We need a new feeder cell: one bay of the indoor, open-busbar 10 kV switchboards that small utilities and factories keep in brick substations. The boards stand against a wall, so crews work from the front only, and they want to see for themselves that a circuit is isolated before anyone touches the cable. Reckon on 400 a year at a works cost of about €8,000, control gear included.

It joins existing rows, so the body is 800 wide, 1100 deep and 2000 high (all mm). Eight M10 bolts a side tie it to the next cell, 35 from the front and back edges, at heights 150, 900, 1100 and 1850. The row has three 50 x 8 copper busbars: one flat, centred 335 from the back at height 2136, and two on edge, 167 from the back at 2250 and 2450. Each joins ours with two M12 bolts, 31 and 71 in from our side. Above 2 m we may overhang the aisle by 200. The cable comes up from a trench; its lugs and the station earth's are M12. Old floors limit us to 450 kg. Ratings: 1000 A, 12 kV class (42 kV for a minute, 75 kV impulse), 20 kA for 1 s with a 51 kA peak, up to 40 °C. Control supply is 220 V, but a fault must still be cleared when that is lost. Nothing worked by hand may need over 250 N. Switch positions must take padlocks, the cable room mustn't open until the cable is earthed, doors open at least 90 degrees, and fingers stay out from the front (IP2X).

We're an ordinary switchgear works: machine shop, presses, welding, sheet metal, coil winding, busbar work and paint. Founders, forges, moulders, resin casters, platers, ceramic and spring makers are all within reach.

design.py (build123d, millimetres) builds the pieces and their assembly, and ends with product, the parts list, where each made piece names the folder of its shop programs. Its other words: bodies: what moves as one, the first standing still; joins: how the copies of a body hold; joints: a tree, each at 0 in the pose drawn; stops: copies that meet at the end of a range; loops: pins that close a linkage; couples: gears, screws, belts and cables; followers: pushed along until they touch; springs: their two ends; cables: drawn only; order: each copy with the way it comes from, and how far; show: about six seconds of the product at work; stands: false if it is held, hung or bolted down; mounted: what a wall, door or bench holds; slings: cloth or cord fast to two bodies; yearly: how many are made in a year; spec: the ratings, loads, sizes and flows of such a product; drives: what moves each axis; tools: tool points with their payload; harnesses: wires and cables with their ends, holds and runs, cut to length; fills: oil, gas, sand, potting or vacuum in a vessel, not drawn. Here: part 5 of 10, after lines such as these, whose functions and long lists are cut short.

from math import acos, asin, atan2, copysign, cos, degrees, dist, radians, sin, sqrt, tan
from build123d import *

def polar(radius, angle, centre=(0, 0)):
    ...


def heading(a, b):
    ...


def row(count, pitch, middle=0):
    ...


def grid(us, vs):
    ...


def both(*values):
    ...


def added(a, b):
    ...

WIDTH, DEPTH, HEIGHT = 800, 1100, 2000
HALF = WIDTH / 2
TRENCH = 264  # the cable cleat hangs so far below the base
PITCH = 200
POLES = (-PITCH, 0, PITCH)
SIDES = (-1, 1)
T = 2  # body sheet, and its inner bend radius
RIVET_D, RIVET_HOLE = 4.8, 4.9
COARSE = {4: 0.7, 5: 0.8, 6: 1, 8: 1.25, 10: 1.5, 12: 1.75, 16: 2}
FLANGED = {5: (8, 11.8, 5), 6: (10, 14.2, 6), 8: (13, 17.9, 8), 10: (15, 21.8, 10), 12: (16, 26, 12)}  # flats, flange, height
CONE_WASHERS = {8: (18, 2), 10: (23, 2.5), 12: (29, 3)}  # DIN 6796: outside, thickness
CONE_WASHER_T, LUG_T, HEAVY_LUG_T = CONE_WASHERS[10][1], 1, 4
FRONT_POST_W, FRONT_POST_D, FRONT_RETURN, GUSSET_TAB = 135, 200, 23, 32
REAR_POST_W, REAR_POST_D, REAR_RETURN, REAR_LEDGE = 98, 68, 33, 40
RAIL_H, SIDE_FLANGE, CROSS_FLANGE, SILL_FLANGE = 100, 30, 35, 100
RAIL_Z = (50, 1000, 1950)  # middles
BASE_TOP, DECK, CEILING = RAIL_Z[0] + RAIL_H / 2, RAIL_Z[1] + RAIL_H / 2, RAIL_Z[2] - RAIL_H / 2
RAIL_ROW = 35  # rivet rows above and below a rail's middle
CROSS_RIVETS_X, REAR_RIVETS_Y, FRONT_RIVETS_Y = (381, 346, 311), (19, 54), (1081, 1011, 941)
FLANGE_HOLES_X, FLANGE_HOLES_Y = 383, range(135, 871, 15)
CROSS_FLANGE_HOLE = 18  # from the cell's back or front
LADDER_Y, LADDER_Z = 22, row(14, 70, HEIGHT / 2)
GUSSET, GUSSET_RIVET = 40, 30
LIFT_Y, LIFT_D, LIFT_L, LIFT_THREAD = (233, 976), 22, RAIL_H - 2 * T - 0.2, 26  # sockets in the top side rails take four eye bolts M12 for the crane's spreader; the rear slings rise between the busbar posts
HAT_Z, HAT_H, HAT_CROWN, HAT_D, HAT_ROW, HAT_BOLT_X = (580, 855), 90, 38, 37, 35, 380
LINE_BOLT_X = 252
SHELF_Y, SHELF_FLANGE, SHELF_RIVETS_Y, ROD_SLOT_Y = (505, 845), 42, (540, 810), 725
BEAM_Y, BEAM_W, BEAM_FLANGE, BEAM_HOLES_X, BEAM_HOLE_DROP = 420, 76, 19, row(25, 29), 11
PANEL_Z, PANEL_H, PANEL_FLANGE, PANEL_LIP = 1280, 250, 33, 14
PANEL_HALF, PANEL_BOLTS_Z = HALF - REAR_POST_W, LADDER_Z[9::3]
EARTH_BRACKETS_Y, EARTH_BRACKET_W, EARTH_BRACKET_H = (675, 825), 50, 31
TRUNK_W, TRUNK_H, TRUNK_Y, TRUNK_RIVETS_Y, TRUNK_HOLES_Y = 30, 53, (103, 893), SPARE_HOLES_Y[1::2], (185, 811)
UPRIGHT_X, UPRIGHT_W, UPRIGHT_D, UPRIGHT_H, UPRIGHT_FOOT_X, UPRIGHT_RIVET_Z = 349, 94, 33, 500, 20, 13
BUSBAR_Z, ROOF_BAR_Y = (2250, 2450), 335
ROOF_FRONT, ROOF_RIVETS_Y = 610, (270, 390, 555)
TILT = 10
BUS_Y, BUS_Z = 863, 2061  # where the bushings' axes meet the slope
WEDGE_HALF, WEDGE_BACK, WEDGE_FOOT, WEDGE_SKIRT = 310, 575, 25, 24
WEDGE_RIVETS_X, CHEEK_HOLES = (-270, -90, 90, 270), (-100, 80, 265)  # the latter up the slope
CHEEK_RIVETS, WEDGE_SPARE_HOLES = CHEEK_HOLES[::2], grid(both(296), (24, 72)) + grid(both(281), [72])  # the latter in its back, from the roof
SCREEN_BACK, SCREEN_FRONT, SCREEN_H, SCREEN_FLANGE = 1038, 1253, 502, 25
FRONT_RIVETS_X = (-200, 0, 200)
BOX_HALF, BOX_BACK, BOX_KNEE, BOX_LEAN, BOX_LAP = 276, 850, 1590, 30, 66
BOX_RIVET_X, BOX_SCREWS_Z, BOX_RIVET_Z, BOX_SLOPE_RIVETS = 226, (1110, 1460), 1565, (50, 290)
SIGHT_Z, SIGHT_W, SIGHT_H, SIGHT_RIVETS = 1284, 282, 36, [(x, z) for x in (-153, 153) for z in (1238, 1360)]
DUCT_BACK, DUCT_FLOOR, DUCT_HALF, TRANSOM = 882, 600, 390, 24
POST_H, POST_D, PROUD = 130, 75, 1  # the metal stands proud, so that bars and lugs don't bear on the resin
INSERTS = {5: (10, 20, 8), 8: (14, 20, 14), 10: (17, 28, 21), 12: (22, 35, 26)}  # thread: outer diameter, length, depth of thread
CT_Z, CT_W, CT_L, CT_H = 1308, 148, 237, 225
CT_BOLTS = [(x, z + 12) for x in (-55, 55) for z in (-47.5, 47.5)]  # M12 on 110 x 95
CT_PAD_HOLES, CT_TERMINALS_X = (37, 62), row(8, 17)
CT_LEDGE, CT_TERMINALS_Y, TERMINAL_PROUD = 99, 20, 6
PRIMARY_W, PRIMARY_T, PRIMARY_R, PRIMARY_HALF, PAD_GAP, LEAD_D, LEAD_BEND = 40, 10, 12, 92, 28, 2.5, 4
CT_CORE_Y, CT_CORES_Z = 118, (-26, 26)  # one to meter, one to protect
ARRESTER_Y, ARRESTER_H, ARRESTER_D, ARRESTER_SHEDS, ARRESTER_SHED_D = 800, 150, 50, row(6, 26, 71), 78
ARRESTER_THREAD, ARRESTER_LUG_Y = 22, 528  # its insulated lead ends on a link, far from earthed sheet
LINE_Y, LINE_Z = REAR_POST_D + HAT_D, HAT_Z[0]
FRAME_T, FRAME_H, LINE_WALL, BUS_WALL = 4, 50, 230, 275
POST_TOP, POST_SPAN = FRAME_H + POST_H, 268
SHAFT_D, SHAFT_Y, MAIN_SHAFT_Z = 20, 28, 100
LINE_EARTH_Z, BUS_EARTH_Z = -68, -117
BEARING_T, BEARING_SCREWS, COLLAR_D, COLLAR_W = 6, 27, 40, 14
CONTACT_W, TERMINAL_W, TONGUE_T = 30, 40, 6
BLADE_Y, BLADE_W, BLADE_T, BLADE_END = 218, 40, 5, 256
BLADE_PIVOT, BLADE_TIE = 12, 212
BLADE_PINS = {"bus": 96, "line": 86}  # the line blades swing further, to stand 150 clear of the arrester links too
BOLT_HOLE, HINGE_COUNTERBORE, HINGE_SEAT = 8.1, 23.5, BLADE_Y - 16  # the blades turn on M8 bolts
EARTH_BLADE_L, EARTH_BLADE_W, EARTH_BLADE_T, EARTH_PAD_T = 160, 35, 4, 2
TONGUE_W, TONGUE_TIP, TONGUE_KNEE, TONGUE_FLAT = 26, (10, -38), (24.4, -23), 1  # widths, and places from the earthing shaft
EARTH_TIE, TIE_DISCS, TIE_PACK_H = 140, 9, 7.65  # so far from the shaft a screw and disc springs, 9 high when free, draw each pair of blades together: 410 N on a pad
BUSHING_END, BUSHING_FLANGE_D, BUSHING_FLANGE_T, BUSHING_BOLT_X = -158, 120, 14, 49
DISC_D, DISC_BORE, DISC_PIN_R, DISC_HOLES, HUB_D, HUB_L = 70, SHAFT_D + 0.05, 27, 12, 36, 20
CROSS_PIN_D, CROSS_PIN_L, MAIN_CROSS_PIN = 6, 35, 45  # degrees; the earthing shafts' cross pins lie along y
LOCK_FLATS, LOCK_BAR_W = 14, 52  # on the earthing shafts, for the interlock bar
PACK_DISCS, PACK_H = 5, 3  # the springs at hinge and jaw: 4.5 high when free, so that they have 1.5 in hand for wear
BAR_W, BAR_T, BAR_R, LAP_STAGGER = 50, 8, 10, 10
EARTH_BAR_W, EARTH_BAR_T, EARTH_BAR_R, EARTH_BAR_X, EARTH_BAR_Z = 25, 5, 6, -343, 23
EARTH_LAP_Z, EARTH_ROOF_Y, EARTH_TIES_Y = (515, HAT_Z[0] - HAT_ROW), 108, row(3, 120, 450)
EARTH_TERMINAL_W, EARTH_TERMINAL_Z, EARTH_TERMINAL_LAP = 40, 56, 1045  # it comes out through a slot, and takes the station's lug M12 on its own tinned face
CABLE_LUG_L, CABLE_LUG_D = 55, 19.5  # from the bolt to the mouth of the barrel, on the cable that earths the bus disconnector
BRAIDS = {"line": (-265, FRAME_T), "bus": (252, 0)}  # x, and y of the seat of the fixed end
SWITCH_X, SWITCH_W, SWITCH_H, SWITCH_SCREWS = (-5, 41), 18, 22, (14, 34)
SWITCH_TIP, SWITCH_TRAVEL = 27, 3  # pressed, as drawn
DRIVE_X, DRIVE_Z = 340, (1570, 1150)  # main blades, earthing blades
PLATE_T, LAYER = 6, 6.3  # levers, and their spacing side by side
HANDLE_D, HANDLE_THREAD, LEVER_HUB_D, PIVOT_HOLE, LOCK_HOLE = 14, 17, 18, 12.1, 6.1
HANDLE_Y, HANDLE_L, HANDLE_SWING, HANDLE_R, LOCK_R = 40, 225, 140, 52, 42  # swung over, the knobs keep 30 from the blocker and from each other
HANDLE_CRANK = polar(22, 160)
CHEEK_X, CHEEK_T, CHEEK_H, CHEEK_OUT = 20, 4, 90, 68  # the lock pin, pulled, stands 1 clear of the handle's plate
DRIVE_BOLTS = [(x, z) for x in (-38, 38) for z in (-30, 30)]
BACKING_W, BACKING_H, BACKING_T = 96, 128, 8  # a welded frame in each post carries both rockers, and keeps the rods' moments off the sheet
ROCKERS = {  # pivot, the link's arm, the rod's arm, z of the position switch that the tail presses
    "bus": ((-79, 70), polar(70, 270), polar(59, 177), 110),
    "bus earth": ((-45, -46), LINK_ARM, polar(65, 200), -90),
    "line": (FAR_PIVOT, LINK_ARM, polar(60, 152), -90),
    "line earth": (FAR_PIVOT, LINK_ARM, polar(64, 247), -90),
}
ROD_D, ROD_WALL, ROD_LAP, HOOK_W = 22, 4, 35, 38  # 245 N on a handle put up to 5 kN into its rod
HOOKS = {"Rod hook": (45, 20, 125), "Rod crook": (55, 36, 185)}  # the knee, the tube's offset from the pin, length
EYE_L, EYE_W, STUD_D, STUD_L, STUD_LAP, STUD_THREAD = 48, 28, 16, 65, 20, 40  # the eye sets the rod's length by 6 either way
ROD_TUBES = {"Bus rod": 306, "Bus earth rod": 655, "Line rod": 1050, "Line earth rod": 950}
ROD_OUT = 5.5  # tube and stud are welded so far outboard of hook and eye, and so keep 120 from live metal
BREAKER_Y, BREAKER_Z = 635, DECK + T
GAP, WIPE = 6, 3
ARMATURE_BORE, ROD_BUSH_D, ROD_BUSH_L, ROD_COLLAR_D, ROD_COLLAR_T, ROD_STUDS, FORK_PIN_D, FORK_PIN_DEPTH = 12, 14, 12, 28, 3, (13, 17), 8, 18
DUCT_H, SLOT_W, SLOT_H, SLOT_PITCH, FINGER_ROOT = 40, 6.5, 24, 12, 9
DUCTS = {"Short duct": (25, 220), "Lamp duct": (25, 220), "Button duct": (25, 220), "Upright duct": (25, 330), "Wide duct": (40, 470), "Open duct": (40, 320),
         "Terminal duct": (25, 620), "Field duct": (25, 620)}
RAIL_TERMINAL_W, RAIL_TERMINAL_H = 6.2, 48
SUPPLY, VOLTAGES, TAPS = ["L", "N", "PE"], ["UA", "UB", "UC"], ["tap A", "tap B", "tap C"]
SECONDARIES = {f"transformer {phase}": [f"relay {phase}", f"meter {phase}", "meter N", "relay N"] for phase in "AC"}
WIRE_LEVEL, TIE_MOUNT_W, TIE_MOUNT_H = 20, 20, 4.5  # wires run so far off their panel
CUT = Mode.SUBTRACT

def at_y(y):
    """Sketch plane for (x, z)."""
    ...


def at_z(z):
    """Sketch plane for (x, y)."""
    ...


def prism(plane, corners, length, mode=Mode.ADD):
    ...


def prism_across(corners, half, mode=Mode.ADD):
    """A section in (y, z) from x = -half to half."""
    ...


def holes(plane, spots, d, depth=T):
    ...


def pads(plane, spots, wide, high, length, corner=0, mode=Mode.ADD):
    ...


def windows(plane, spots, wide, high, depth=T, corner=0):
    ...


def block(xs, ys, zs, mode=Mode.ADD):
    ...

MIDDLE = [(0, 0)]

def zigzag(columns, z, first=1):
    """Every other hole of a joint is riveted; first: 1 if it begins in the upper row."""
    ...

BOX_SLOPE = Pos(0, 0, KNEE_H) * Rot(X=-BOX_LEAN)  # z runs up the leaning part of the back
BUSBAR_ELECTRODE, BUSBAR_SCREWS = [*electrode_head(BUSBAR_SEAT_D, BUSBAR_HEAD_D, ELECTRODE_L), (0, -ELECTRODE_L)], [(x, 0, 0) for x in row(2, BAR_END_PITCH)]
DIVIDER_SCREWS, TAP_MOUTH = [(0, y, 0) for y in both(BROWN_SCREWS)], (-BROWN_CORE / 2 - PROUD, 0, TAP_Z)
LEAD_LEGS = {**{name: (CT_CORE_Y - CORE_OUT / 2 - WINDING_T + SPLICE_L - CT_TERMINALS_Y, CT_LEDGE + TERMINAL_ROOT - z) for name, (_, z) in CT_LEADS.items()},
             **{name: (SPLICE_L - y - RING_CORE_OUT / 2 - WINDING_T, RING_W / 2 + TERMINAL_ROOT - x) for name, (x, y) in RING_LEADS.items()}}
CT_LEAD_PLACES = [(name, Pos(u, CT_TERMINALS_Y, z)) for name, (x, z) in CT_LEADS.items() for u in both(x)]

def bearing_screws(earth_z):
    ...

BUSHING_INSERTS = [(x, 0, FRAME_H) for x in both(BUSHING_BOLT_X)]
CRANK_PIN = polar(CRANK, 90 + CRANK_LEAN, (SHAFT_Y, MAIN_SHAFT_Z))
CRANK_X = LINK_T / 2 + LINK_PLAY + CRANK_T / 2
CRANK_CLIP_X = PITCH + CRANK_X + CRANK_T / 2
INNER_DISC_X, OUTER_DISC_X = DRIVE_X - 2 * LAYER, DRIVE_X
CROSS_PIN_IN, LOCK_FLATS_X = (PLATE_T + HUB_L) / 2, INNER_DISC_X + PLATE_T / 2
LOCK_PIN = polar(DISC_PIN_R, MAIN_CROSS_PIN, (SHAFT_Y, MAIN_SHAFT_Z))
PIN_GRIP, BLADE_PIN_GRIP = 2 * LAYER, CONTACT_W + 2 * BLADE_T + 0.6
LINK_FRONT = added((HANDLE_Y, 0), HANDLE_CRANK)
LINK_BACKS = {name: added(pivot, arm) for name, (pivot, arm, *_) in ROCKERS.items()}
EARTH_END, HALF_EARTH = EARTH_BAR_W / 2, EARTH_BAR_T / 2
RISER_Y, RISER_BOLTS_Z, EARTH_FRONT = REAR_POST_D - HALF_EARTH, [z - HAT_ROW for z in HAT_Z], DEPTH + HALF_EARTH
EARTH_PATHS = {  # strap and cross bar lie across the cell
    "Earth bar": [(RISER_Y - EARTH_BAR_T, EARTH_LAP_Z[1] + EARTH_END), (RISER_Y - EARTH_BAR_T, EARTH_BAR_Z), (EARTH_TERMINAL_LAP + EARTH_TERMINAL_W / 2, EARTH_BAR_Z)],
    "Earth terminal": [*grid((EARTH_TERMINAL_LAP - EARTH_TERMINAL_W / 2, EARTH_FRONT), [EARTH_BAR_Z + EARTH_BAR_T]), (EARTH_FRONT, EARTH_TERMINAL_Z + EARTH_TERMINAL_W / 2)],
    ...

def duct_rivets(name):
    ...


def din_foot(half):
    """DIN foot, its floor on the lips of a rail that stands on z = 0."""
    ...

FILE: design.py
def make_terminal_block(ways, shorting=False):
    half, end = ways * RAIL_TERMINAL_W / 2 - 0.05, RAIL_TERMINAL_H / 2
    with BuildPart() as terminal:
        prism_across([(-end, 2), (end, 2), (end, 32), (13, 47), (-13, 47), (-end, 32)], half)
        holes(at_z(39), grid(row(ways, RAIL_TERMINAL_W), both(8)), 4, 8)
        windows(at_z(30), grid(row(ways - 1, RAIL_TERMINAL_W), [0]), 0.4, RAIL_TERMINAL_H, 17)
        if shorting:
            pads(at_z(47), MIDDLE, 2 * half - 2, 6, 2)
        din_foot(half)
    return terminal.part


def make_tie_mount():
    """The tie passes under its bridge along y."""
    with BuildPart() as mount:
        pads(at_z(0), MIDDLE, TIE_MOUNT_W, TIE_MOUNT_W, 1.5, 2)
        prism(at_y(-2.5), [(-7, 1.5), (7, 1.5), (5, TIE_MOUNT_H), (-5, TIE_MOUNT_H)], 5)
        windows(at_y(-2.5), [(0, 2.4)], 5.5, 1.8, 5)
    return mount.part


def duct_slots(name):
    return row(DUCTS[name][1] // SLOT_PITCH - 1, SLOT_PITCH)


def make_duct(name, broken=()):
    """broken: (x, side) of the fingers that are snapped out where a bundle passes."""
    wide, length = DUCTS[name]
    with BuildPart() as duct:
        block(both(length / 2), both(wide / 2), (0, DUCT_H - T))
        block(both(length / 2), both(wide / 2 - 1.5), (T, DUCT_H), CUT)
        holes(at_z(0), grid(duct_rivets(name), [0]), RIVET_HOLE)
        if broken:
            windows(at_z(FINGER_ROOT), [(x, side * wide / 2) for x, side in sorted(broken)], SLOT_PITCH, 2 * T, DUCT_H)
        windows(at_y(-wide / 2), grid(duct_slots(name), [FINGER_ROOT + SLOT_H / 2]), SLOT_W, SLOT_H, wide)
    return duct.part


def make_duct_cover(name):
    wide, length = DUCTS[name]
    with BuildPart() as cover:
        block(both(length / 2), both(wide / 2), (DUCT_H - T, DUCT_H))
        pads(at_z(DUCT_H - 6), grid([0], both(wide / 2 - 2)), length, 1, 4)
    return cover.part


# ---------------------------------------------------------------- Fitting

X, Y, Z = Vector(1, 0, 0), Vector(0, 1, 0), Vector(0, 0, 1)
pieces, places, switches, terminals, terminal_copies, lugs, ducts, broken_fingers = ({} for _ in range(8))
bodies = {"frame": []}
joins, joints, stops, loops, followers, couples, springs, slings, cables, harnesses, drives, fills = ([] for _ in range(12))


def made(material, finish, *names, **more):
    for name in names:
        pieces[name] = {"folder": name.lower().replace(" ", "_"), "material": material, "finish": finish, **more}


def bought(name, sold_as, material=None, finish=None, grams=None, **more):
    pieces[name] = {"bought": sold_as, **({"material": material, "finish": finish, "grams": grams} if material else {}), **more}
    return name


def thread(d, start, end, male=False, pitch=None):
    return {"male": male, "d": d, "pitch": pitch or COARSE[d], "from": start, "to": end}


def flange_bolt(d, length):
    return bought(f"Flange bolt M{d}x{length}", f"hex flange bolt M{d} x {length}, class 8.8, zinc plated, DIN 6921", "steel", "zinc steel",
                  round(d * d * (length + 3 * d) / 165, 1), threads=[thread(d, (0, 0, 0), (0, 0, -length), True)])


def combi_bolt(d, length):
    outside, t = CONE_WASHERS[d]
    return bought(f"Combi bolt M{d}x{length}", f"hex bolt M{d} x {length}, class 8.8, with a captive conical spring washer {outside} x {t}, zinc plated, DIN 6900-5", "steel", "zinc steel",
                  round(d * d * (length + 3 * d) / 165, 1), threads=[thread(d, (0, 0, 0), (0, 0, t - length), True)])


def flange_nut(d):
    return bought(f"Flange nut M{d}", f"serrated flange nut M{d}, class 8, zinc plated, DIN 6923", "steel", "zinc steel",
                  round(d**3 / 75, 1), threads=[thread(d, (0, 0, 0), (0, 0, FLANGED[d][2]))])


def spring_pin(d, length):
    return bought(f"Spring pin {d}x{length}", f"slotted spring pin ISO 8752 {d} x {length}, heavy duty", "spring steel", "blackened steel", round(d * d * length / 270, 1))


def grooved_pin(length):
    """Its grooved end bites into the hole; the plain end is a journal."""
    return bought(f"Grooved pin {FORK_PIN_D}x{length}", f"half-length grooved pin ISO 8745 {FORK_PIN_D} x {length}", "steel", "steel", round(0.39 * length, 1))


def standard(kind, size):
    norms = {"Hex bolt": "ISO4017", "Cap screw": "ISO4762", "Pan screw": "ISO7045", "Flush screw": "ISO10642", "Nut": "ISO4032", "Lock nut": "ISO7040",
             "Thin nut": "ISO4035", "Tapping screw": "TAPPING", "Clip": "DIN6799", "Stud": "ROD", "Clinch stud": "STUD", "Clinch nut": "CLINCH"}
    return bought(f"{kind} {size}", f"{norms[kind]} {size}")


def seat(point, out):
    """The place of a round part whose z axis points out of a face."""
    return Plane(point, z_dir=out).location


def on_panel(point, out, angle=0):
    """The place of a device whose z points out of an upright panel, and whose y points up."""
    return Plane(point, x_dir=Z.cross(out), z_dir=out).location * Rot(Z=angle)


def unite(how, one, *others):
    joins.extend([other, one, how] for other in others)


def copies(name, piece):
    return [place * piece for place in places[name]]

class Bench:
    """Places the copies of one module in its own coordinates, and keeps the order in which they go together."""

    def __init__(self, at=Location(), body="frame", steps=None):
        self.at, self.body, self.steps = at, body, [] if steps is None else steps

    def on(self, at=Location(), body=None):
        """The same order of work, in other coordinates or on another body."""
        return Bench(self.at * at, body or self.body, self.steps)

    def aside(self, at=Location(), body=None):
        """A bench for a group that is built aside."""
        return Bench(self.at * at, body or self.body)

    def point(self, *point):
        return [round(v, 4) for v in (self.at * Pos(*point)).position]

    def way(self, way):
        return [round(v, 6) for v in (self.at * Pos(way)).position - self.at.position]

    def copy(self, name, place=Location(), body=None):
        places.setdefault(name, []).append(self.at * place)
        copy = f"{name}-{len(places[name])}"
        bodies.setdefault(body or self.body, []).append(copy)
        return copy

    def step(self, copies, *moves, **how):
        """moves: the way from its place outward."""
        if len(moves) == 1:
            how |= {"from": self.way(moves[0].normalized()), "travel": round(moves[0].length)}
        elif moves:
            how |= {"path": [self.way(move) for move in moves]}
        self.steps.append({"put": list(copies), **how})
        return copies

    def put(self, name, place=Location(), *moves, **how):
        return self.step([self.copy(name, place)], *moves, **how)[0]

    def put_all(self, name, spots, *moves, **how):
        return self.step([self.copy(name, place) for place in spots], *moves, **how)

    def take(self, name, group, *moves, **how):
        self.steps.append({"group": name, "steps": group.steps})
        self.step([f"@{name}"], *moves, **how)

    def fasten(self, name, points, out, travel=40, *way):
        return self.put_all(name, [seat(point, out) for point in points], out * travel, *way)

    def rivet(self, outer, inner, points, out, grip=2 * T, flush=False):
        kind, sold_as = ("Flush rivet", "countersunk blind rivet") if flush else ("Rivet", "blind rivet ISO 15979")
        name = bought(f"{kind} grip {grip}", f"{sold_as} 4.8 x {max(8, grip + 4)}, steel", "mild steel", "zinc steel", 2, set=True)
        for rivet in self.fasten(name, points, out, 15):
            joins.extend([[rivet, outer, "stake"], [rivet, inner, "stake"]])

    def bolt(self, d, length, grip, points, out, *nut_way, way=()):
        """Flange bolts with their heads on the points, and flange nuts behind the grip."""
        self.fasten(flange_bolt(d, length), points, out, length + 5, *way)
        self.fasten(flange_nut(d), [Vector(point) - out * grip for point in points], -out, length - grip + 3, *nut_way)


cell = Bench(Pos(0, 0, TRENCH))

# Frame: two side frames, joined by the cross rails
made("galvanised steel DX51D", "zinc steel", "Near front post", "Far front post", "Rear post", "Side rail", "Rear rail", "Rear sill", "Front rail", "Front sill",
     "Gusset", "Hat rail", "Breaker shelf", "Floor beam", "Transformer panel", "Ring hanger", "Cable cleat", "Earth bracket", "Wire trunk", "Upright", "Roof", "Wedge",
     "Wedge cheek", "Relay box", "Box panel", "Near box side", "Far box side", "Terminal box", "Switch bracket")
made("steel DC01", "#d0d0cd paint", "Screen", "Screen floor")
made("PC", "clear", "Sight pane", "Screen pane")
made("structural steel S355", "zinc steel", "Lifting socket", threads=[thread(12, (0, 0, 0), (0, 0, LIFT_THREAD)), thread(12, (0, 0, LIFT_L), (0, 0, LIFT_L - LIFT_THREAD))])
made("copper ETP", "tin", *EARTH_PATHS)
bought("Cable lug", "tubular cable lug 120 mm2, M10, tinned", "copper", "tin", 55)
UPRIGHT_RIVETS = {side: zigzag(REAR_RIVETS_Y, RAIL_Z[2], side)[0] for side in SIDES}  # through post, side rail and upright


def fit_gusset(bench, corner, web, legs):
    """legs: each of the two ways from the corner, with the copy that the flange lies on."""
    (a, under_a), (b, under_b) = legs if legs[1][0].cross(legs[0][0]).dot(web) > 0 else legs[::-1]
    gusset = bench.put("Gusset", Plane(corner, x_dir=a, z_dir=b).location, (a + b) * 30)
    bench.rivet(gusset, under_a, [Vector(corner) + a * GUSSET_RIVET + b * T], b)
    bench.rivet(gusset, under_b, [Vector(corner) + b * GUSSET_RIVET + a * T], a)


def fit_side_frame(bench, side, post_name):
    over = Rot(Y=90 + 90 * side)
    front = bench.put(post_name, Pos(side * HALF, DEPTH, 0))
    rails = bench.put_all("Side rail", [Pos(side * (HALF - T), 0, z) * over for z in RAIL_Z], -Y * 220)
    rear = bench.put("Rear post", Pos(side * HALF, 0, HEIGHT / 2) * over, -Y * 100)
    for rail, z in zip(rails, RAIL_Z):
        bench.rivet(front, rail, [(side * HALF, *p) for p in zigzag(FRONT_RIVETS_Y, z)], X * side, flush=True)
        bench.rivet(rear, rail, [(side * HALF, *p) for p in zigzag(REAR_RIVETS_Y, z, side) if p != UPRIGHT_RIVETS[side]], X * side, flush=True)
        for up in (u for u in SIDES if 0 < z + u * RAIL_H < HEIGHT):
            for post, y, inward in ((rear, REAR_POST_D, Y), (front, DEPTH - FRONT_POST_D, -Y)):
                fit_gusset(bench, (side * FLANGE_HOLES_X, y, z + up * RAIL_H / 2), X * side, [(inward, rail), (Z * up, post)])
    bench.put_all("Lifting socket", [Pos(side * FLANGE_HOLES_X, y, CEILING + T) for y in LIFT_Y], -X * side * 200)
    bench.fasten(standard("Cap screw", "M12x25"), [(side * FLANGE_HOLES_X, y, CEILING) for y in LIFT_Y], -Z, 30, -X * side * 200)
    return {"front": front, "rear": rear, "rails": rails}


near = fit_side_frame(cell, -1, "Near front post")
rear_rails = {RAIL_Z[0]: cell.put("Rear sill", Pos(0, T, RAIL_Z[0]), X * 200), RAIL_Z[2]: cell.put("Rear rail", Pos(0, T, RAIL_Z[2]), X * 200)}
front_rails = {z: cell.put(name, Pos(0, DEPTH - T, z) * Rot(Z=180), X * 200) for z, name in zip(RAIL_Z, ("Front sill", "Front rail", "Front rail"))}
earth_bench = cell.aside(Pos(EARTH_BAR_X, 0, 0))
earth_bench.put("Earth riser")
earth_bench.put("Earth bar", Location(), X * 40)
earth_bench.bolt(10, 25, 2 * EARTH_BAR_T, [(0, REAR_POST_D, EARTH_LAP_Z[0])], Y)
cell.take("earth bar", earth_bench, X * 850)
cell.put("Earth terminal", Pos(EARTH_BAR_X, 0, 0), Y * 100)
cell.bolt(12, 40, EARTH_BAR_T + 2 * T, [(EARTH_BAR_X, DEPTH - 2 * T, EARTH_TERMINAL_Z)], -Y)  # the station's lug goes under this nut
cell.fasten(combi_bolt(10, 25), [(EARTH_BAR_X, EARTH_TERMINAL_LAP, EARTH_BAR_Z + 3 * HALF_EARTH)], Z, 30, X * 200)
cell.fasten(flange_nut(10), [(EARTH_BAR_X, EARTH_TERMINAL_LAP, EARTH_BAR_Z - HALF_EARTH)], -Z)
far_bench = cell.aside()
far = fit_side_frame(far_bench, 1, "Far front post")
for rail, z in zip(far["rails"], RAIL_Z[:2]):
    trunk = far_bench.put("Wire trunk", Pos(HALF - T, 0, z), Z * 10, -X * 200)
    far_bench.rivet(rail, trunk, [(HALF - T, y, z - RAIL_ROW) for y in TRUNK_RIVETS_Y], X)
cell.take("far side frame", far_bench, X * 200)
FRAMES = {-1: near, 1: far}
for side, frame in FRAMES.items():
    for post, rails, y, out in ((frame["rear"], rear_rails, 0, -Y), (frame["front"], front_rails, DEPTH, Y)):
        for z, rail in rails.items():
            cell.rivet(post, rail, [(side * x, y, height) for x, height in zigzag(CROSS_RIVETS_X, z)], out)


def fit_cable_lug(bench, name, point, out, along, way):
    """Bolted through an earth bar and the sheet behind that."""
    place = Plane(point, x_dir=along, z_dir=out).location
    lugs[name] = bench.put("Cable lug", place, out * 20, way), Plane(cell.at.inverse() * bench.at * place * Pos(CABLE_LUG_L, 0, CABLE_LUG_D / 2))
    bench.bolt(10, 25, T + EARTH_BAR_T + HEAVY_LUG_T, [point + out * HEAVY_LUG_T], out, way=[way])


def rivet_on_rails(copy, level, ys, sides=SIDES):
    for side in sides:
        cell.rivet(copy, FRAMES[side]["rails"][level], [(side * FLANGE_HOLES_X, y, RAIL_Z[level] + RAIL_H / 2 + T) for y in ys], Z)


# Relay box and terminal box
box_bench = cell.aside(Pos(0, BOX_BACK, DECK))
relay_box = box_bench.put("Relay box")
box_panel = box_bench.put("Box panel", Pos(0, T, 0), Y * 300)
for side, name in zip(SIDES, ("Near box side", "Far box side")):
    wall_bench = box_bench.aside()
    wall = wall_bench.put(name, Pos(side * BOX_HALF, 0, 0))
    unite("press", wall, *wall_bench.fasten(standard("Clinch nut", "M5"), [(side * BOX_RIVET_X, -T, z - DECK) for z in BOX_SCREWS_Z], -Y))
    box_bench.take(name.lower(), wall_bench, X * side * 100)
    box_bench.rivet(wall, relay_box, [(side * BOX_RIVET_X, -T, BOX_RIVET_Z - DECK)], -Y)
    box_bench.fasten(flange_bolt(5, 10), [(side * BOX_RIVET_X, 2 * T, z - DECK) for z in BOX_SCREWS_Z], Y, 300)
    box_bench.on(BOX_SLOPE).rivet(wall, relay_box, [(side * BOX_RIVET_X, -T, up) for up in BOX_SLOPE_RIVETS], -Y)
sight_pane = box_bench.put("Sight pane", Pos(0, 2 * T, SIGHT_Z - DECK), Y * 300)
box_bench.rivet(sight_pane, box_panel, [(x, 3 * T, z - DECK) for x, z in SIGHT_RIVETS], Y)
cell.take("relay box", box_bench, -Y * 1200)
cell.rivet(relay_box, front_rails[RAIL_Z[1]], [(x, DEPTH - CROSS_FLANGE_HOLE, DECK + T) for x in FRONT_RIVETS_X[::2]], Z)
cell.rivet(relay_box, front_rails[RAIL_Z[2]], [(x, DEPTH - CROSS_FLANGE_HOLE, CEILING - T) for x in FRONT_RIVETS_X[::2]], -Z)
terminal_box = cell.put("Terminal box", Pos(0, DUCT_BACK, DUCT_FLOOR), -Y * 400, -Z * 250, X * 850)
cell.rivet(relay_box, terminal_box, [(x, DUCT_BACK + 15, DECK + T) for x in FRONT_RIVETS_X[::2]], Z)
for side, frame in FRAMES.items():
    cell.rivet(frame["front"], terminal_box, [(side * DRIVE_X, DEPTH, DUCT_FLOOR - TRANSOM / 2)], Y)

# Members that carry the gear
shelf = cell.put("Breaker shelf", Pos(0, BREAKER_Y, DECK), Z * 48, X * 850)
rivet_on_rails(shelf, 1, SHELF_RIVETS_Y)
floor_beam = cell.put("Floor beam", Pos(0, BEAM_Y, BASE_TOP), Z * 60, X * 850)
rivet_on_rails(floor_beam, 0, row(2, 2 * FLANGE_HOLES_Y.step, BEAM_Y))
for y in EARTH_BRACKETS_Y:
    rivet_on_rails(cell.put("Earth bracket", Pos(-FLANGE_HOLES_X, y, BASE_TOP), -X * 120), 0, row(2, 2 * FLANGE_HOLES_Y.step, y), [-1])
cell.put_all("Hat rail", [Pos(0, REAR_POST_D, z) for z in HAT_Z], X * 850)
cell.put("Transformer panel", Pos(0, REAR_POST_D, PANEL_Z), -Y * 100)
for side in SIDES:
    cell.bolt(8, 16, 2 * T, [(side * HAT_BOLT_X, REAR_POST_D + T, z + d) for z in HAT_Z for d in both(HAT_ROW)], Y, -X * side * 150, -Y * 100)
    ladder = [(side * (PANEL_HALF - T), LADDER_Y, z) for z in PANEL_BOLTS_Z]
    cell.bolt(8, 16, 2 * T, ladder, -X * side, Y * 100, X * side * 150)
ACROSS = Plane((0, 0, 0), x_dir=Z, z_dir=Y).location  # lays a bar's centre line into (x, y)
cell.put("Earth strap", Pos(0, 0, RISER_BOLTS_Z[0]) * ACROSS, Y * 100, -X * 200)
for z, strap, length in zip(RISER_BOLTS_Z, (EARTH_BAR_T, 0), (30, 20)):
    cell.bolt(10, length, 2 * strap + T + EARTH_BAR_T, [(EARTH_BAR_X, REAR_POST_D + T + strap, z)], Y, Z * 35, Y * 5, X * 100, -Y * 100, way=[Y * 100])

# Roof, uprights and screen floor
frame_steps = len(cell.steps)
roof = cell.put("Roof", Pos(0, 0, HEIGHT), Z * 60)
rivet_on_rails(roof, 2, ROOF_RIVETS_Y)
fit_cable_lug(cell, "riser", Vector(EARTH_BAR_X, EARTH_ROOF_Y, HEIGHT - EARTH_BAR_T), -Z, Y, -Z * 120)
for side in SIDES:
    upright, xs = cell.put("Upright", Pos(side * UPRIGHT_X, 0, HEIGHT), Z * 160), row(2, 2 * UPRIGHT_FOOT_X, side * UPRIGHT_X)
    cell.rivet(rear_rails[RAIL_Z[2]], upright, [(x, CROSS_FLANGE_HOLE, CEILING) for x in xs], -Z)
    cell.rivet(upright, roof, [(x, UPRIGHT_D - T, HEIGHT + UPRIGHT_RIVET_Z) for x in xs], -Y)
    cell.rivet(FRAMES[side]["rear"], upright, [(side * HALF, *UPRIGHT_RIVETS[side])], X * side, 3 * T, flush=True)
    fit_gusset(cell, (side * (UPRIGHT_X - UPRIGHT_W / 2), CROSS_FLANGE_HOLE, HEIGHT), Y, [(-X * side, rear_rails[RAIL_Z[2]]), (Z, upright)])
screen_floor = cell.put("Screen floor", Pos(0, SCREEN_BACK, HEIGHT), Z * 60)
cell.rivet(screen_floor, front_rails[RAIL_Z[2]], [(x, DEPTH - CROSS_FLANGE_HOLE, HEIGHT + T) for x in FRONT_RIVETS_X], Z)
ON_WEDGE = Pos(0, BUS_Y, BUS_Z) * Rot(X=90 - TILT)
wedge_bench = cell.aside(ON_WEDGE)
wedge = wedge_bench.put("Wedge")
for side in SIDES:
    cheek = wedge_bench.put("Wedge cheek", Pos(side * (WEDGE_HALF - 1.5 * T), 0, 0), -Y * 150)
    wedge_bench.rivet(wedge, cheek, [(side * WEDGE_HALF, -14, up) for up in CHEEK_RIVETS], X * side)
cell.take("wedge", wedge_bench, Z * 600)
cell.rivet(wedge, roof, [(x, WEDGE_BACK - 13, HEIGHT + 2 * T) for x in WEDGE_RIVETS_X], Z)
cell.rivet(screen_floor, wedge, [(x, SCREEN_BACK + T, HEIGHT + 14) for x in WEDGE_RIVETS_X], Y)

# Cast resin: insulators and current transformers
for d in (8, 10, 12):
    made("brass C360", "brass", f"Insert M{d}", threads=[thread(d, (0, 0, 0), (0, 0, -INSERTS[d][2]))])
made("brass C360", "brass", "Secondary terminal", threads=[thread(5, (0, 0, 0), (0, 0, -INSERTS[5][2]))])
made("brass C360", "brass", "Post electrode", threads=[thread(10, (0, 0, 0), (0, 0, -INSERTS[10][2]))])
made("aluminium 6061-T6", "tin", "Divider electrode", threads=[thread(10, (x, y, 0), (x, y, -INSERTS[10][2])) for x, y, _ in DIVIDER_SCREWS])
made("aluminium 6061-T6", "tin", "Busbar electrode", threads=[thread(12, (x, y, 0), (x, y, -INSERTS[12][2])) for x, y, _ in BUSBAR_SCREWS])
made("brass C260", "brass", "Divider screen")
made("copper ETP", "copper", *LEAD_LEGS)
made("cast epoxy", "#bdbda4 plastic", "Plain post")
made("cast epoxy", "#c4202c plastic", "Busbar post")
made("cast epoxy", "#854514 plastic", "Cable post")
made("cast epoxy", "#c8383a plastic", "Transformer body", "Ring body")
made("copper ETP", "silver", "Transformer primary", threads=[thread(10, (0, CT_H, z), (0, CT_H - PRIMARY_T, z)) for z in both(*CT_PAD_HOLES)])
made("grain-oriented electrical steel", "steel", "Transformer core", "Ring core")
made("copper winding", "copper", "Transformer winding", "Ring winding")
made("mild steel S235", "steel", "Transformer foot", "Ring foot")
bought("Arrester", "surge arrester 12 kV 10 kA, zinc oxide, polymer housed, M10 base, with an insulated line lead", "zinc oxide in a polymer housing", "#d8d8d6 plastic", 900,
       threads=[thread(10, (0, 0, ARRESTER_H), (0, 0, ARRESTER_H - ARRESTER_THREAD))])
bought("Washer bolt M12x25", "hex bolt M12 x 25, class 8.8, with a captive large washer 36 x 3, zinc plated, ISO 10644", "steel", "zinc steel", 58, threads=[thread(12, (0, 0, 0), (0, 0, -22), True)])
bought("Terminal screw", "pan head screw M5 x 6, brass", "brass", "brass", 2.5, threads=[thread(5, (0, 0, 0), (0, 0, -6), True)])
ELECTRODES = {"Plain post": "Post electrode", "Busbar post": "Busbar electrode", "Cable post": "Divider electrode"}


def fit_post(bench, name, place, seat_t, *moves, tap=None):
    """Casts a post insulator on its inserts and bolts it to a seat of that thickness. tap: the net that a divider feeds."""
    mould = bench.aside(place)
    cast_in = [mould.put("Insert M12", Rot(X=180))]
    if tap:
        cast_in += [mould.put("Divider screen", Location(), Z * 40), *mould.fasten("Secondary terminal", [TAP_MOUTH], -X)]
        unite("solder", *cast_in[1:])
        lugs[tap] = cast_in[-1], (place * Pos(TAP_MOUTH)).position
    cast_in.append(mould.put(ELECTRODES[name], Pos(0, 0, POST_H), Z * 40))
    post = mould.put(name, Location(), Z * 150)
    joins.extend([post, piece, "overmould"] for piece in cast_in)
    if tap:
        mould.fasten("Terminal screw", [Vector(TAP_MOUTH) - X * LUG_T], -X)
    bench.take(post.lower(), mould, *moves)
    bench.on(place).fasten(flange_bolt(12, 25), [(0, 0, -seat_t)], -Z, 150 if name == "Busbar post" else 30)


def fit_transformer(name_in_circuit, x):
    mould = cell.aside(Pos(x, REAR_POST_D, CT_Z))
    cast_in, windings = [mould.put("Transformer primary")], {}
    for z in CT_CORES_Z:
        ring = mould.put("Transformer core", Pos(0, CT_CORE_Y, z), in_place="wound")
        cast_in += [ring, mould.put("Transformer winding", Pos(0, CT_CORE_Y, z), in_place="wound"), mould.put("Transformer foot", Pos(0, CT_CORE_Y, z), -Y * 40)]
        unite("glue", *cast_in[-3:])
        windings[z] = cast_in[-2]
    cast_in += mould.fasten("Insert M12", [(u, 0, v) for u, v in CT_BOLTS], -Y)
    mouths = {u: Vector(u, CT_TERMINALS_Y, CT_LEDGE + TERMINAL_PROUD) for u in CT_TERMINALS_X}
    posts = dict(zip(mouths, mould.fasten("Secondary terminal", mouths.values(), Z)))
    for name, place in CT_LEAD_PLACES:
        cast_in.append(mould.put(name, place, -Y * 80))
        unite("solder", cast_in[-1], windings[place.position.Z], posts[place.position.X])
    cast_in += posts.values()
    body = mould.put("Transformer body", Location(), Y * 250)
    joins.extend([body, piece, "overmould"] for piece in cast_in)
    used = sorted(place.position.X for _, place in CT_LEAD_PLACES)
    mould.fasten("Terminal screw", [mouths[u] + Z * LUG_T for u in used], Z)
    lugs[name_in_circuit] = [(posts[u], mouths[u] + (x, REAR_POST_D, CT_Z)) for u in used]
    cell.take(body.lower(), mould, Y * 10, X * 2 * x)
    cell.fasten("Washer bolt M12x25", [(x + u, REAR_POST_D - T, CT_Z + v) for u, v in CT_BOLTS], -Y, 100)


for name, x in zip(SECONDARIES, both(PITCH)):
    fit_transformer(name, x)
arresters = cell.put_all("Arrester", [Pos(x, ARRESTER_Y, DECK - ARRESTER_H) for x in POLES], -Z * 600, Y * 400)
cell.fasten(flange_bolt(10, 20), [(x, ARRESTER_Y, DECK + T) for x in POLES], Z)
for x, net in zip(POLES, TAPS):
    fit_post(cell, "Cable post", Pos(x, BEAM_Y, BASE_TOP + T), T, -Y * 500, tap=net)
for x in both(UPRIGHT_X):
    fit_post(cell, "Busbar post", Pos(x, ROOF_BAR_Y, HEIGHT + T), T, Z * 520)
    for z in BUSBAR_Z:
        fit_post(cell, "Busbar post", Plane((x, UPRIGHT_D, z), x_dir=X, z_dir=Y).location, T, X * x)


# Disconnectors
for name, faces, earth_z in (("Near frame side", [-FRAME_T], LINE_EARTH_Z), ("Far frame side", [0], LINE_EARTH_Z), ("Bus frame", [-BUS_WALL, BUS_WALL - FRAME_T], BUS_EARTH_Z)):
    made("mild steel S235", "zinc steel", name, threads=[thread(6, (x, *at), (x + FRAME_T, *at)) for x in faces for at in bearing_screws(earth_z)])
made("mild steel S235", "zinc steel", "Frame cross", "Bushing bridge", "Crank")
made("structural steel S355", "zinc steel", "Earth blade", "Bus shaft", "Line shaft", "Line interlock", "Bus interlock")
for kind, (x, _) in BRAIDS.items():
    made("structural steel S355", "zinc steel", f"{kind.capitalize()} earth shaft", threads=[thread(10, (x, LOCK_FLATS / 2, 0), (x, -SHAFT_D / 2, 0))])
    bought(f"{kind.capitalize()} braid", "flat earthing braid 120 mm2, tinned, pressed ends 25 x 5, holes 11 at 150", "copper braid", "tin", 190)
made("free-cutting steel 11SMnPb30", "zinc steel", "Index disc", "Crank rod", "Blade spacer")
made("alloy steel 42CrMo4", "zinc steel", "Link pin", "Blade pin")
made("copper ETP", "silver", "Fixed contact", "Line terminal", "Line tongue", "Bus tongue", "Line hinge block", "Bus hinge block", "Line blade", "Bus blade", "Earth pad")
made("copper ETP", "silver", "Bushing stem", threads=[thread(10, (0, 0, POST_TOP), (0, 0, POST_TOP - INSERTS[10][2]))])
made("cast epoxy", "#bdbda4 plastic", "Bushing")
made("GPO-3 laminate", "#cfcfca plastic", "Line blade link", "Bus blade link")
bought("Collar", "slit clamp collar 20 x 40 x 14, with its screw M5", "steel", "zinc steel", 100)
made("phosphor bronze", "tin", "Bearing plate")
bought("Disc spring pack", "pack of 5 disc springs DIN 2093 C, 16 x 8.2 x 0.4, in series, 154 N", "spring steel", "blackened steel", 2.5, flexible=True)  # 70 N to draw a blade, 100 N at the handle
made("structural steel S355", "zinc steel", "Tapped earth blade", threads=[thread(6, *[(x, 0, -EARTH_TIE) for x in both(EARTH_BLADE_T / 2)])])
bought("Tie spring pack", "pack of 9 disc springs DIN 2093 A, 12.5 x 6.2 x 0.7, in series, 457 N at half its travel", "spring steel", "blackened steel", 4.5, flexible=True)
bought("Tie screw", "hex bolt M6 x 50, class 8.8, with a locking patch DIN 267-28, zinc plated", "steel", "zinc steel", 12, threads=[thread(6, (0, 0, -32), (0, 0, -50), True)])
bought("Conical washer", "conical spring washer DIN 6796 M10, 10.5 x 23 x 2.5, zinc flake coated", "spring steel", "zinc steel", 6.5)
bought("Combi cap screw M10x40", "socket cap screw M10 x 40, class 8.8, with a captive conical spring washer 23 x 2.5, zinc plated, DIN 6900-5", "steel", "zinc steel", 40,
       threads=[thread(10, (0, 0, 0), (0, 0, CONE_WASHER_T - 40), True)])
bought("Earth stud", "earthing weld stud M6 x 16, flange 14", "mild steel", "steel", 4, threads=[thread(6, (0, 0, 16), (0, 0, 1), True)])


def hinge(bench, name, on, point, axis=X, **more):
    """The body of that name turns on another."""
    joints.append({"name": name, "type": "hinge", "on": on, "moves": name, "at": bench.point(*point), "axis": bench.way(axis), **more})


def close_loop(bench, first, second, point):
    loops.append({"between": [first, second], "at": bench.point(*point), "axis": bench.way(X)})


def fit_earth_stud(bench, sheet, point, out, *way):
    """Returns the stud, and the seat of its lug."""
    stud, = bench.fasten("Earth stud", [point], out, *way)
    unite("weld", sheet, stud)
    bench.fasten(flange_nut(6), [point + out * (1 + LUG_T)], out, *way)
    return stud, point + out


def fit_pin(bench, x, point, head, *way):
    """A link pin through two levers that lie side by side; x is the middle of the one under its head."""
    bench.fasten("Link pin", [(x + head * PLATE_T / 2, *point)], X * head, 17, *way)
    bench.put(standard("Clip", "6"), Plane((x + head * (PLATE_T / 2 - PIN_GRIP), *point), x_dir=Y, z_dir=-X * head).location, -Y * 12)


def fit_disc(bench, x, z, pin_angle):
    side, along = x / abs(x), Vector(0, *polar(1, pin_angle))
    disc = bench.put("Index disc", Plane((x, SHAFT_Y, z), x_dir=along, z_dir=X * side).location, X * side * 60)
    pin = bench.put(spring_pin(CROSS_PIN_D, CROSS_PIN_L), seat(Vector(x - side * CROSS_PIN_IN, SHAFT_Y, z) - along * CROSS_PIN_L / 2, along), along * 60)
    unite("press", disc, pin)


def fit_shaft(bench, name, z, pair, lever_x):
    """A shaft with a pair of levers welded on at each pole."""
    shaft_copy = bench.put(name, Pos(0, SHAFT_Y, z))
    levers = [bench.put(lever, Pos(x + s * lever_x, SHAFT_Y, z), X * 600) for x in POLES for s, lever in zip(SIDES, pair)]
    unite("weld", shaft_copy, *levers)
    return levers


def fit_mechanism(bench, kind, wall, earth_z, drive_side):
    """Shafts, contacts and blades of a disconnector whose frame and insulators stand."""
    name, eye = kind.capitalize(), (BLADE_Y, BLADE_PINS[kind])
    main, earth, lock = f"{kind} shaft", f"{kind} earth shaft", f"{kind} interlock"
    main_bench, earth_bench = bench.aside(body=main), bench.aside(body=earth)
    fit_shaft(main_bench, f"{name} shaft", MAIN_SHAFT_Z, ("Crank", "Crank"), CRANK_X)
    hinge(bench, main, "frame", (0, SHAFT_Y, MAIN_SHAFT_Z), -X)
    for phase, x in zip("ABC", POLES):
        main_bench.on(body=f"{kind} link {phase}").put(f"{name} blade link", Pos(x, *CRANK_PIN) * Rot(X=heading(CRANK_PIN, eye)), Y * 60)
    main_bench.put("Crank rod", seat((0, *CRANK_PIN), X), X * 600)
    main_bench.put_all(standard("Clip", "9"), [Plane((s * CRANK_CLIP_X, *CRANK_PIN), x_dir=-Z, z_dir=X * s).location for s in SIDES], Z * 40)
    bench.take(main, main_bench, Y * 250)
    pad_x = (TONGUE_W + EARTH_PAD_T) / 2
    blades = fit_shaft(earth_bench, f"{name} earth shaft", earth_z, ("Tapped earth blade", "Earth blade"), pad_x + (EARTH_PAD_T + EARTH_BLADE_T) / 2)
    tips = earth_bench.put_all("Earth pad", [Pos(x + u, SHAFT_Y, earth_z - EARTH_BLADE_L) for x in POLES for u in both(pad_x)], -Z * 40)
    joins.extend([tip, blade, "solder"] for tip, blade in zip(tips, blades))  # silver brazed by torch
    ties = [Vector(x + TONGUE_W / 2 + EARTH_PAD_T + EARTH_BLADE_T, SHAFT_Y, earth_z - EARTH_TIE) for x in POLES]
    earth_bench.fasten("Tie spring pack", ties, X)
    earth_bench.fasten("Tie screw", [at + X * TIE_PACK_H for at in ties], X, 60)
    hinge(bench, earth, "frame", (0, SHAFT_Y, earth_z))
    bench.take(earth, earth_bench, Y * 250)
    for body, z in ((main, MAIN_SHAFT_Z), (earth, earth_z)):
        for side in SIDES:
            bench.put("Bearing plate", Pos(side * (wall + BEARING_T / 2), SHAFT_Y, z), X * side * 150)
            bench.fasten(standard("Hex bolt", "M6x12"), [(side * (wall + BEARING_T), SHAFT_Y, z + d) for d in both(BEARING_SCREWS)], X * side)
            collar = bench.on(body=body).put("Collar", Pos(side * (wall + BEARING_T + 0.3 + COLLAR_W / 2), SHAFT_Y, z), X * side * 150)
            unite("clamp", f"{body.capitalize()}-1", collar)
    braid = bench.on(Pos(BRAIDS[kind][0], SHAFT_Y, earth_z))
    slings.append([braid.put(f"{name} braid", Location(), -Z * 150), "frame", earth])
    braid.on(body=earth).fasten(flange_bolt(10, 20), [(0, LOCK_FLATS / 2 + EARTH_BAR_T, 0)], Y)
    main_x, earth_x = (OUTER_DISC_X, OUTER_DISC_X) if drive_side > 0 else (-INNER_DISC_X, -OUTER_DISC_X)
    for body, x, z, angle in ((main, main_x, MAIN_SHAFT_Z, MAIN_CROSS_PIN), (main, -drive_side * INNER_DISC_X, MAIN_SHAFT_Z, MAIN_CROSS_PIN), (earth, earth_x, earth_z, 0)):
        fit_disc(bench.on(body=body), x, z, angle)
    lock_x = -drive_side * (INNER_DISC_X + LAYER)
    bench.on(body=lock).put(f"{name} interlock", Pos(lock_x, SHAFT_Y, earth_z), -X * drive_side * 40)
    fit_pin(bench.on(Pos(0, *LOCK_PIN) * Rot(X=MAIN_CROSS_PIN + 180), main), lock_x, (0, 0), -drive_side)
    hinge(bench, lock, main, (lock_x, *LOCK_PIN))
    loops.append({"between": [lock, earth], "type": "slot", "at": bench.point(lock_x, SHAFT_Y, earth_z), "axis": bench.way(X), "along": bench.way(Z)})
    for phase, x in zip("ABC", POLES):
        pole, blade, link = bench.on(Pos(x, 0, 0)), f"{kind} blade {phase}", f"{kind} link {phase}"
        pole.put("Fixed contact", Pos(0, POST_TOP, POST_SPAN), Y * 80)
        pole.fasten(flange_bolt(10, 25), [(0, POST_TOP + BAR_T, POST_SPAN)], Y)
        for piece in (f"{name} tongue", *["Line terminal"] * (kind == "line"), f"{name} hinge block"):
            pole.put(piece, Pos(0, POST_TOP, 0), Y * 80)
        pole.fasten("Combi cap screw M10x40", [(0, HINGE_SEAT, 0)], Y, 90)
        moving, half = pole.on(body=blade), CONTACT_W / 2 + BLADE_T
        moving.put_all(f"{name} blade", [Pos(u, BLADE_Y, BLADE_PIVOT) for u in both(half - BLADE_T / 2)], Y * 80)
        moving.put("Blade spacer", seat((-CONTACT_W / 2, BLADE_Y, BLADE_TIE), X), Y * 80)
        moving.put_all("Disc spring pack", [seat((-drive_side * half, BLADE_Y, z), -X * drive_side) for z in (BLADE_PIVOT, BLADE_TIE)], Y * 80)
        for fastener, s, travel in ((standard("Hex bolt", "M8x55"), drive_side, 60), (standard("Lock nut", "M8"), -drive_side, 20)):  # the low heads face the rods
            moving.fasten(fastener, [(s * (half + PACK_H * (s != drive_side)), BLADE_Y, z) for z in (BLADE_PIVOT, BLADE_TIE)], X * s, travel)
        moving.fasten("Blade pin", [(drive_side * half, *eye)], X * drive_side, 60)
        moving.put(standard("Clip", "6"), Plane((drive_side * (half - BLADE_PIN_GRIP), *eye), x_dir=-Y, z_dir=-X * drive_side).location, Y * 40)
        hinge(pole, blade, "frame", (0, BLADE_Y, BLADE_PIVOT), -X)
        hinge(pole, link, main, (0, *CRANK_PIN))
        close_loop(pole, link, blade, (0, *eye))


line_bench = cell.aside(Pos(0, LINE_Y, LINE_Z))
crosses = line_bench.put_all("Frame cross", [Pos(0, 0, z) for z in (0, POST_SPAN)])
for side, name in zip(SIDES, ("Near frame side", "Far frame side")):
    unite("weld", line_bench.put(name, Pos(side * (LINE_WALL - FRAME_T), 0, 0), X * side * 40), *crosses)
for x, z in grid(POLES, (0, POST_SPAN)):
    fit_post(line_bench, "Plain post", seat((x, FRAME_H, z), Y), FRAME_T, Y * 150)

fit_mechanism(line_bench, "line", LINE_WALL, LINE_EARTH_Z, 1)
cell.take("line disconnector", line_bench, Y * 30, -Z * 30, X * 800)
cell.bolt(10, 20, FRAME_T + T, [(x, LINE_Y - T, z) for x, z in grid(both(LINE_BOLT_X), HAT_Z)], -Y, Y * 120, -Z * 300)
cell.bolt(10, 25, FRAME_T + 2 * EARTH_BAR_T, [(BRAIDS["line"][0], LINE_Y + FRAME_T + EARTH_BAR_T, RISER_BOLTS_Z[0])], Y, -Z * 100, -Y * 200, way=[Y * 100])

bus_bench = cell.aside(ON_WEDGE)
unite("weld", bus_bench.put("Bus frame"), bus_bench.put("Bushing bridge", Location(), Y * 40))
for x in POLES:
    mould = bus_bench.aside(Pos(x, 0, 0) * Rot(X=-90))
    cast_in = [mould.put("Bushing stem"), *mould.fasten("Insert M8", BUSHING_INSERTS, -Z)]
    bushing = mould.put("Bushing", Location(), X * 100)
    joins.extend([bushing, piece, "overmould"] for piece in cast_in)
    bus_bench.take(bushing.lower(), mould, Y * 450)
    bus_bench.fasten(flange_bolt(8, 16), [(x + u, FRAME_H - FRAME_T, 0) for u in both(BUSHING_BOLT_X)], -Y)
    fit_post(bus_bench, "Plain post", seat((x, FRAME_H, POST_SPAN), Y), FRAME_T, Y * 150)
fit_mechanism(bus_bench, "bus", BUS_WALL, BUS_EARTH_Z, -1)

# Hand drives and their rods
made("structural steel S355", "zinc steel", "Bus drive link", "Bus earth drive link", "Line drive link", "Bus drive web", "Line drive web", "Drive cheek", "Handle plate",
     "Rod eye", "Line earth arm", *HOOKS, *[f"{name.capitalize()} rocker" for name in ROCKERS])
made("mild steel S235", "zinc steel", "Handle hub", "Rocker hub")
made("mild steel S235", "zinc steel", "Drive backing", threads=[thread(8, *[(u, y, v - LOCK_R / 2) for y in (-T, -T - BACKING_T)]) for u, v in DRIVE_BOLTS])
for name, length in ROD_TUBES.items():
    made("structural steel S355", "#c23232 paint", name, threads=[thread(STUD_D, (0, 0, length), (0, 0, length - STUD_THREAD))])
for kind, finish in (("Main", "#c8281e paint"), ("Earth", "#1d3480 paint")):
    made("structural steel S355", finish, f"{kind} handle bar", folder="handle_bar", threads=[thread(12, (0, 0, HANDLE_L), (0, 0, HANDLE_L - HANDLE_THREAD), True)])
bought("Ball knob", "handle ball 40, tapped M12, black phenolic", "bakelite", "black plastic", 42, threads=[thread(12, (0, 0, -17), (0, 0, 4))])
PLUNGER = "index plunger M12x1.5, pin 6, travel 6, no rest position"
bought("Lock pin body", PLUNGER, "zinc steel", "zinc steel", 16, threads=[thread(12, (0, 0, -1), (0, 0, -20), True, 1.5)])
bought("Lock pin", PLUNGER, "steel pin, blackened, with a pa6 knob", "black", 16)
SENSOR = "position switch with a plunger and leads, changeover, 250 V 6 A"
bought("Position switch", SENSOR, "PA6", "black plastic", 30, threads=[thread(4, (u, 0, 0), (u, 0, 8)) for u in SWITCH_SCREWS])
bought("Switch plunger", SENSOR, "stainless steel", "steel", 3)
TWIN_SENSOR = "position switch with a plunger and leads, one changeover and one separate break contact, 250 V 6 A"
bought("Twin switch", TWIN_SENSOR, "PA6", "black plastic", 36, threads=pieces["Position switch"]["threads"])
bought("Twin switch plunger", TWIN_SENSOR, "stainless steel", "steel", 3)


def fit_switch(bench, name, striker, wall, *moves, parts=("Position switch", "Switch plunger")):
    """The bench stands on the face that carries the switch."""
    case, plunger = bench.step([bench.copy(parts[0]), bench.copy(parts[1], Location(), name)], *moves)
    bench.fasten(standard("Pan screw", "M4x8"), [(u, 0, -wall) for u in SWITCH_SCREWS], -Z, 12)
    joints.append({"name": name, "type": "slide", "on": "frame", "moves": name, "at": bench.point(0, 0, SWITCH_H), "axis": bench.way(Z), "range": [-1, SWITCH_TRAVEL]})
    followers.append({"joint": name, "between": [plunger, striker], "toward": 1})
    switches[name] = case, cell.at.inverse() * bench.at


def fit_rod(name, side, up, shaft_at, pin_angle, hook, *moves, hand=1, **how):
    """A tube with a hook welded to one end; the eye's stud is set and locked in the other. hand: -1 if it hangs on an arm across the hub from its rocker."""
    body, lever, shaft_body = (f"{name} {part}" for part in ("rod", "rocker", "shaft"))
    (pivot, _, arm, _), (_, offset, hook_l), drive = ROCKERS[name], HOOKS[hook], cell.on(drive_place(side, up))
    eye, start, layer, out = added(pivot, arm), polar(DISC_PIN_R, pin_angle, shaft_at), hand * LAYER, side * ROD_OUT
    x, *end = (drive_place(side, up) * Pos(layer, *eye)).position
    skew, root = asin(offset / dist(start, end)), hook_l - ROD_LAP
    reach = dist(start, end) * cos(skew)
    bench = cell.aside(Pos(x, *start) * Rot(X=heading(start, end) - degrees(skew)) * Pos(0, 0, offset), body)
    unite("weld", bench.put(body.capitalize(), seat((out, root, 0), Y)), bench.put(hook, Pos(0, 0, -offset), -Y * 40))
    head = bench.aside()
    stud = head.put(standard("Stud", f"M{STUD_D}x{STUD_L}"), seat((out, reach - EYE_L + STUD_LAP, 0), Y))
    unite("weld", stud, head.put("Rod eye", Pos(0, reach, 0) * Rot(X=180), Y * 40))
    head.put(standard("Thin nut", f"M{STUD_D}"), Plane((out, root + ROD_TUBES[body.capitalize()], 0), x_dir=Z, z_dir=Y).location, -Y * STUD_L)
    bench.take(f"{body} eye", head, Y * STUD_L)
    cell.take(body, bench, *moves, **how)
    fit_pin(drive.on(body=lever), layer, eye, -hand, -X * 5 * hand, -Y * (230 + eye[0]), X * side * up * 200)
    fit_pin(cell.on(Pos(0, *start) * Rot(X=pin_angle + 180), shaft_body), x, (0, 0), side)
    hinge(drive, body, lever, (layer, *eye))
    close_loop(cell, body, shaft_body, (x, *start))


TRIPPED = {"armature B": GAP + WIPE}


def freed(name):
    """What has to be worked before that handle can be swung."""
    main = name.removesuffix(" earth")
    first = {**TRIPPED, f"{name} blocker": 90} if name == main else {**freed(main), f"{main} handle": HANDLE_SWING}
    return {**first, f"{name} lock pin": 6}


def drive_place(side, up):
    return Pos(side * DRIVE_X, DEPTH, DRIVE_Z[up < 0]) * Rot(Y=90 - 90 * up)


def fit_handle(name, side, up, link_name):
    handle, link, lever, pin = (f"{name} {part}" for part in ("handle", "drive link", "rocker", "lock pin"))
    bench, kind, door_side, back = cell.on(drive_place(side, up)), "Main" if up > 0 else "Earth", -side * up, LINK_BACKS[name]
    grip = bench.aside(Pos(0, HANDLE_Y, 0), handle)
    plate = grip.put("Handle plate")
    unite("weld", plate, grip.put("Handle hub", seat((0.2 - CHEEK_X, 0, 0), X), X * 40), grip.put(f"{kind} handle bar", Location(), Z * 60))
    grip.put("Ball knob", Pos(0, 0, HANDLE_L), Z * 40)
    grip.on(Pos(0, -HANDLE_Y, 0), link).put(link_name, Pos(LAYER, *back) * Rot(X=heading(back, LINK_FRONT)), X * 40)
    fit_pin(grip, 0, HANDLE_CRANK, -1)
    bench.take(handle, grip, Y * 300)
    bench.put_all("Drive cheek", [Pos(s * CHEEK_X, 0, -LOCK_R / 2) * Rot(Y=90 - 90 * s) for s in SIDES], Y * 300)
    bench.fasten(flange_bolt(8, 16), [(u, CHEEK_T, v - LOCK_R / 2) for u, v in DRIVE_BOLTS], Y)
    outer, out = CHEEK_X + CHEEK_T, X * door_side
    bench.fasten(standard("Hex bolt", "M12x65"), [(-door_side * outer, HANDLE_Y, 0)], -out, 80)
    bench.fasten(standard("Lock nut", "M12"), [(door_side * outer, HANDLE_Y, 0)], out, 25)
    bench.put(standard("Thin nut", "M12x1.5"), seat((door_side * CHEEK_X, HANDLE_Y, -LOCK_R), -out), Y * 200)
    plunger = seat((door_side * outer, HANDLE_Y, -LOCK_R), out)
    _, catch = bench.step([bench.copy("Lock pin body", plunger), bench.copy("Lock pin", plunger, pin)], out * 40)
    fit_pin(bench.on(body=lever), LAYER, back, -1, -Y * (230 + back[0]), -out * 200)
    joints.append({"name": pin, "type": "slide", "on": "frame", "moves": pin, "at": bench.point(*plunger.position), "axis": bench.way(out), "range": [0, 6]})
    hinge(bench, handle, "frame", (0, HANDLE_Y, 0), -X, range=[0, HANDLE_SWING], after=freed(name), holds_by=[catch, plate])
    stops.extend({"joint": handle, "at": at, "between": [plate, FRAMES[side]["front"]]} for at in (0, HANDLE_SWING))
    hinge(bench, link, handle, (LAYER, *LINK_FRONT))
    close_loop(bench, link, lever, (LAYER, *back))
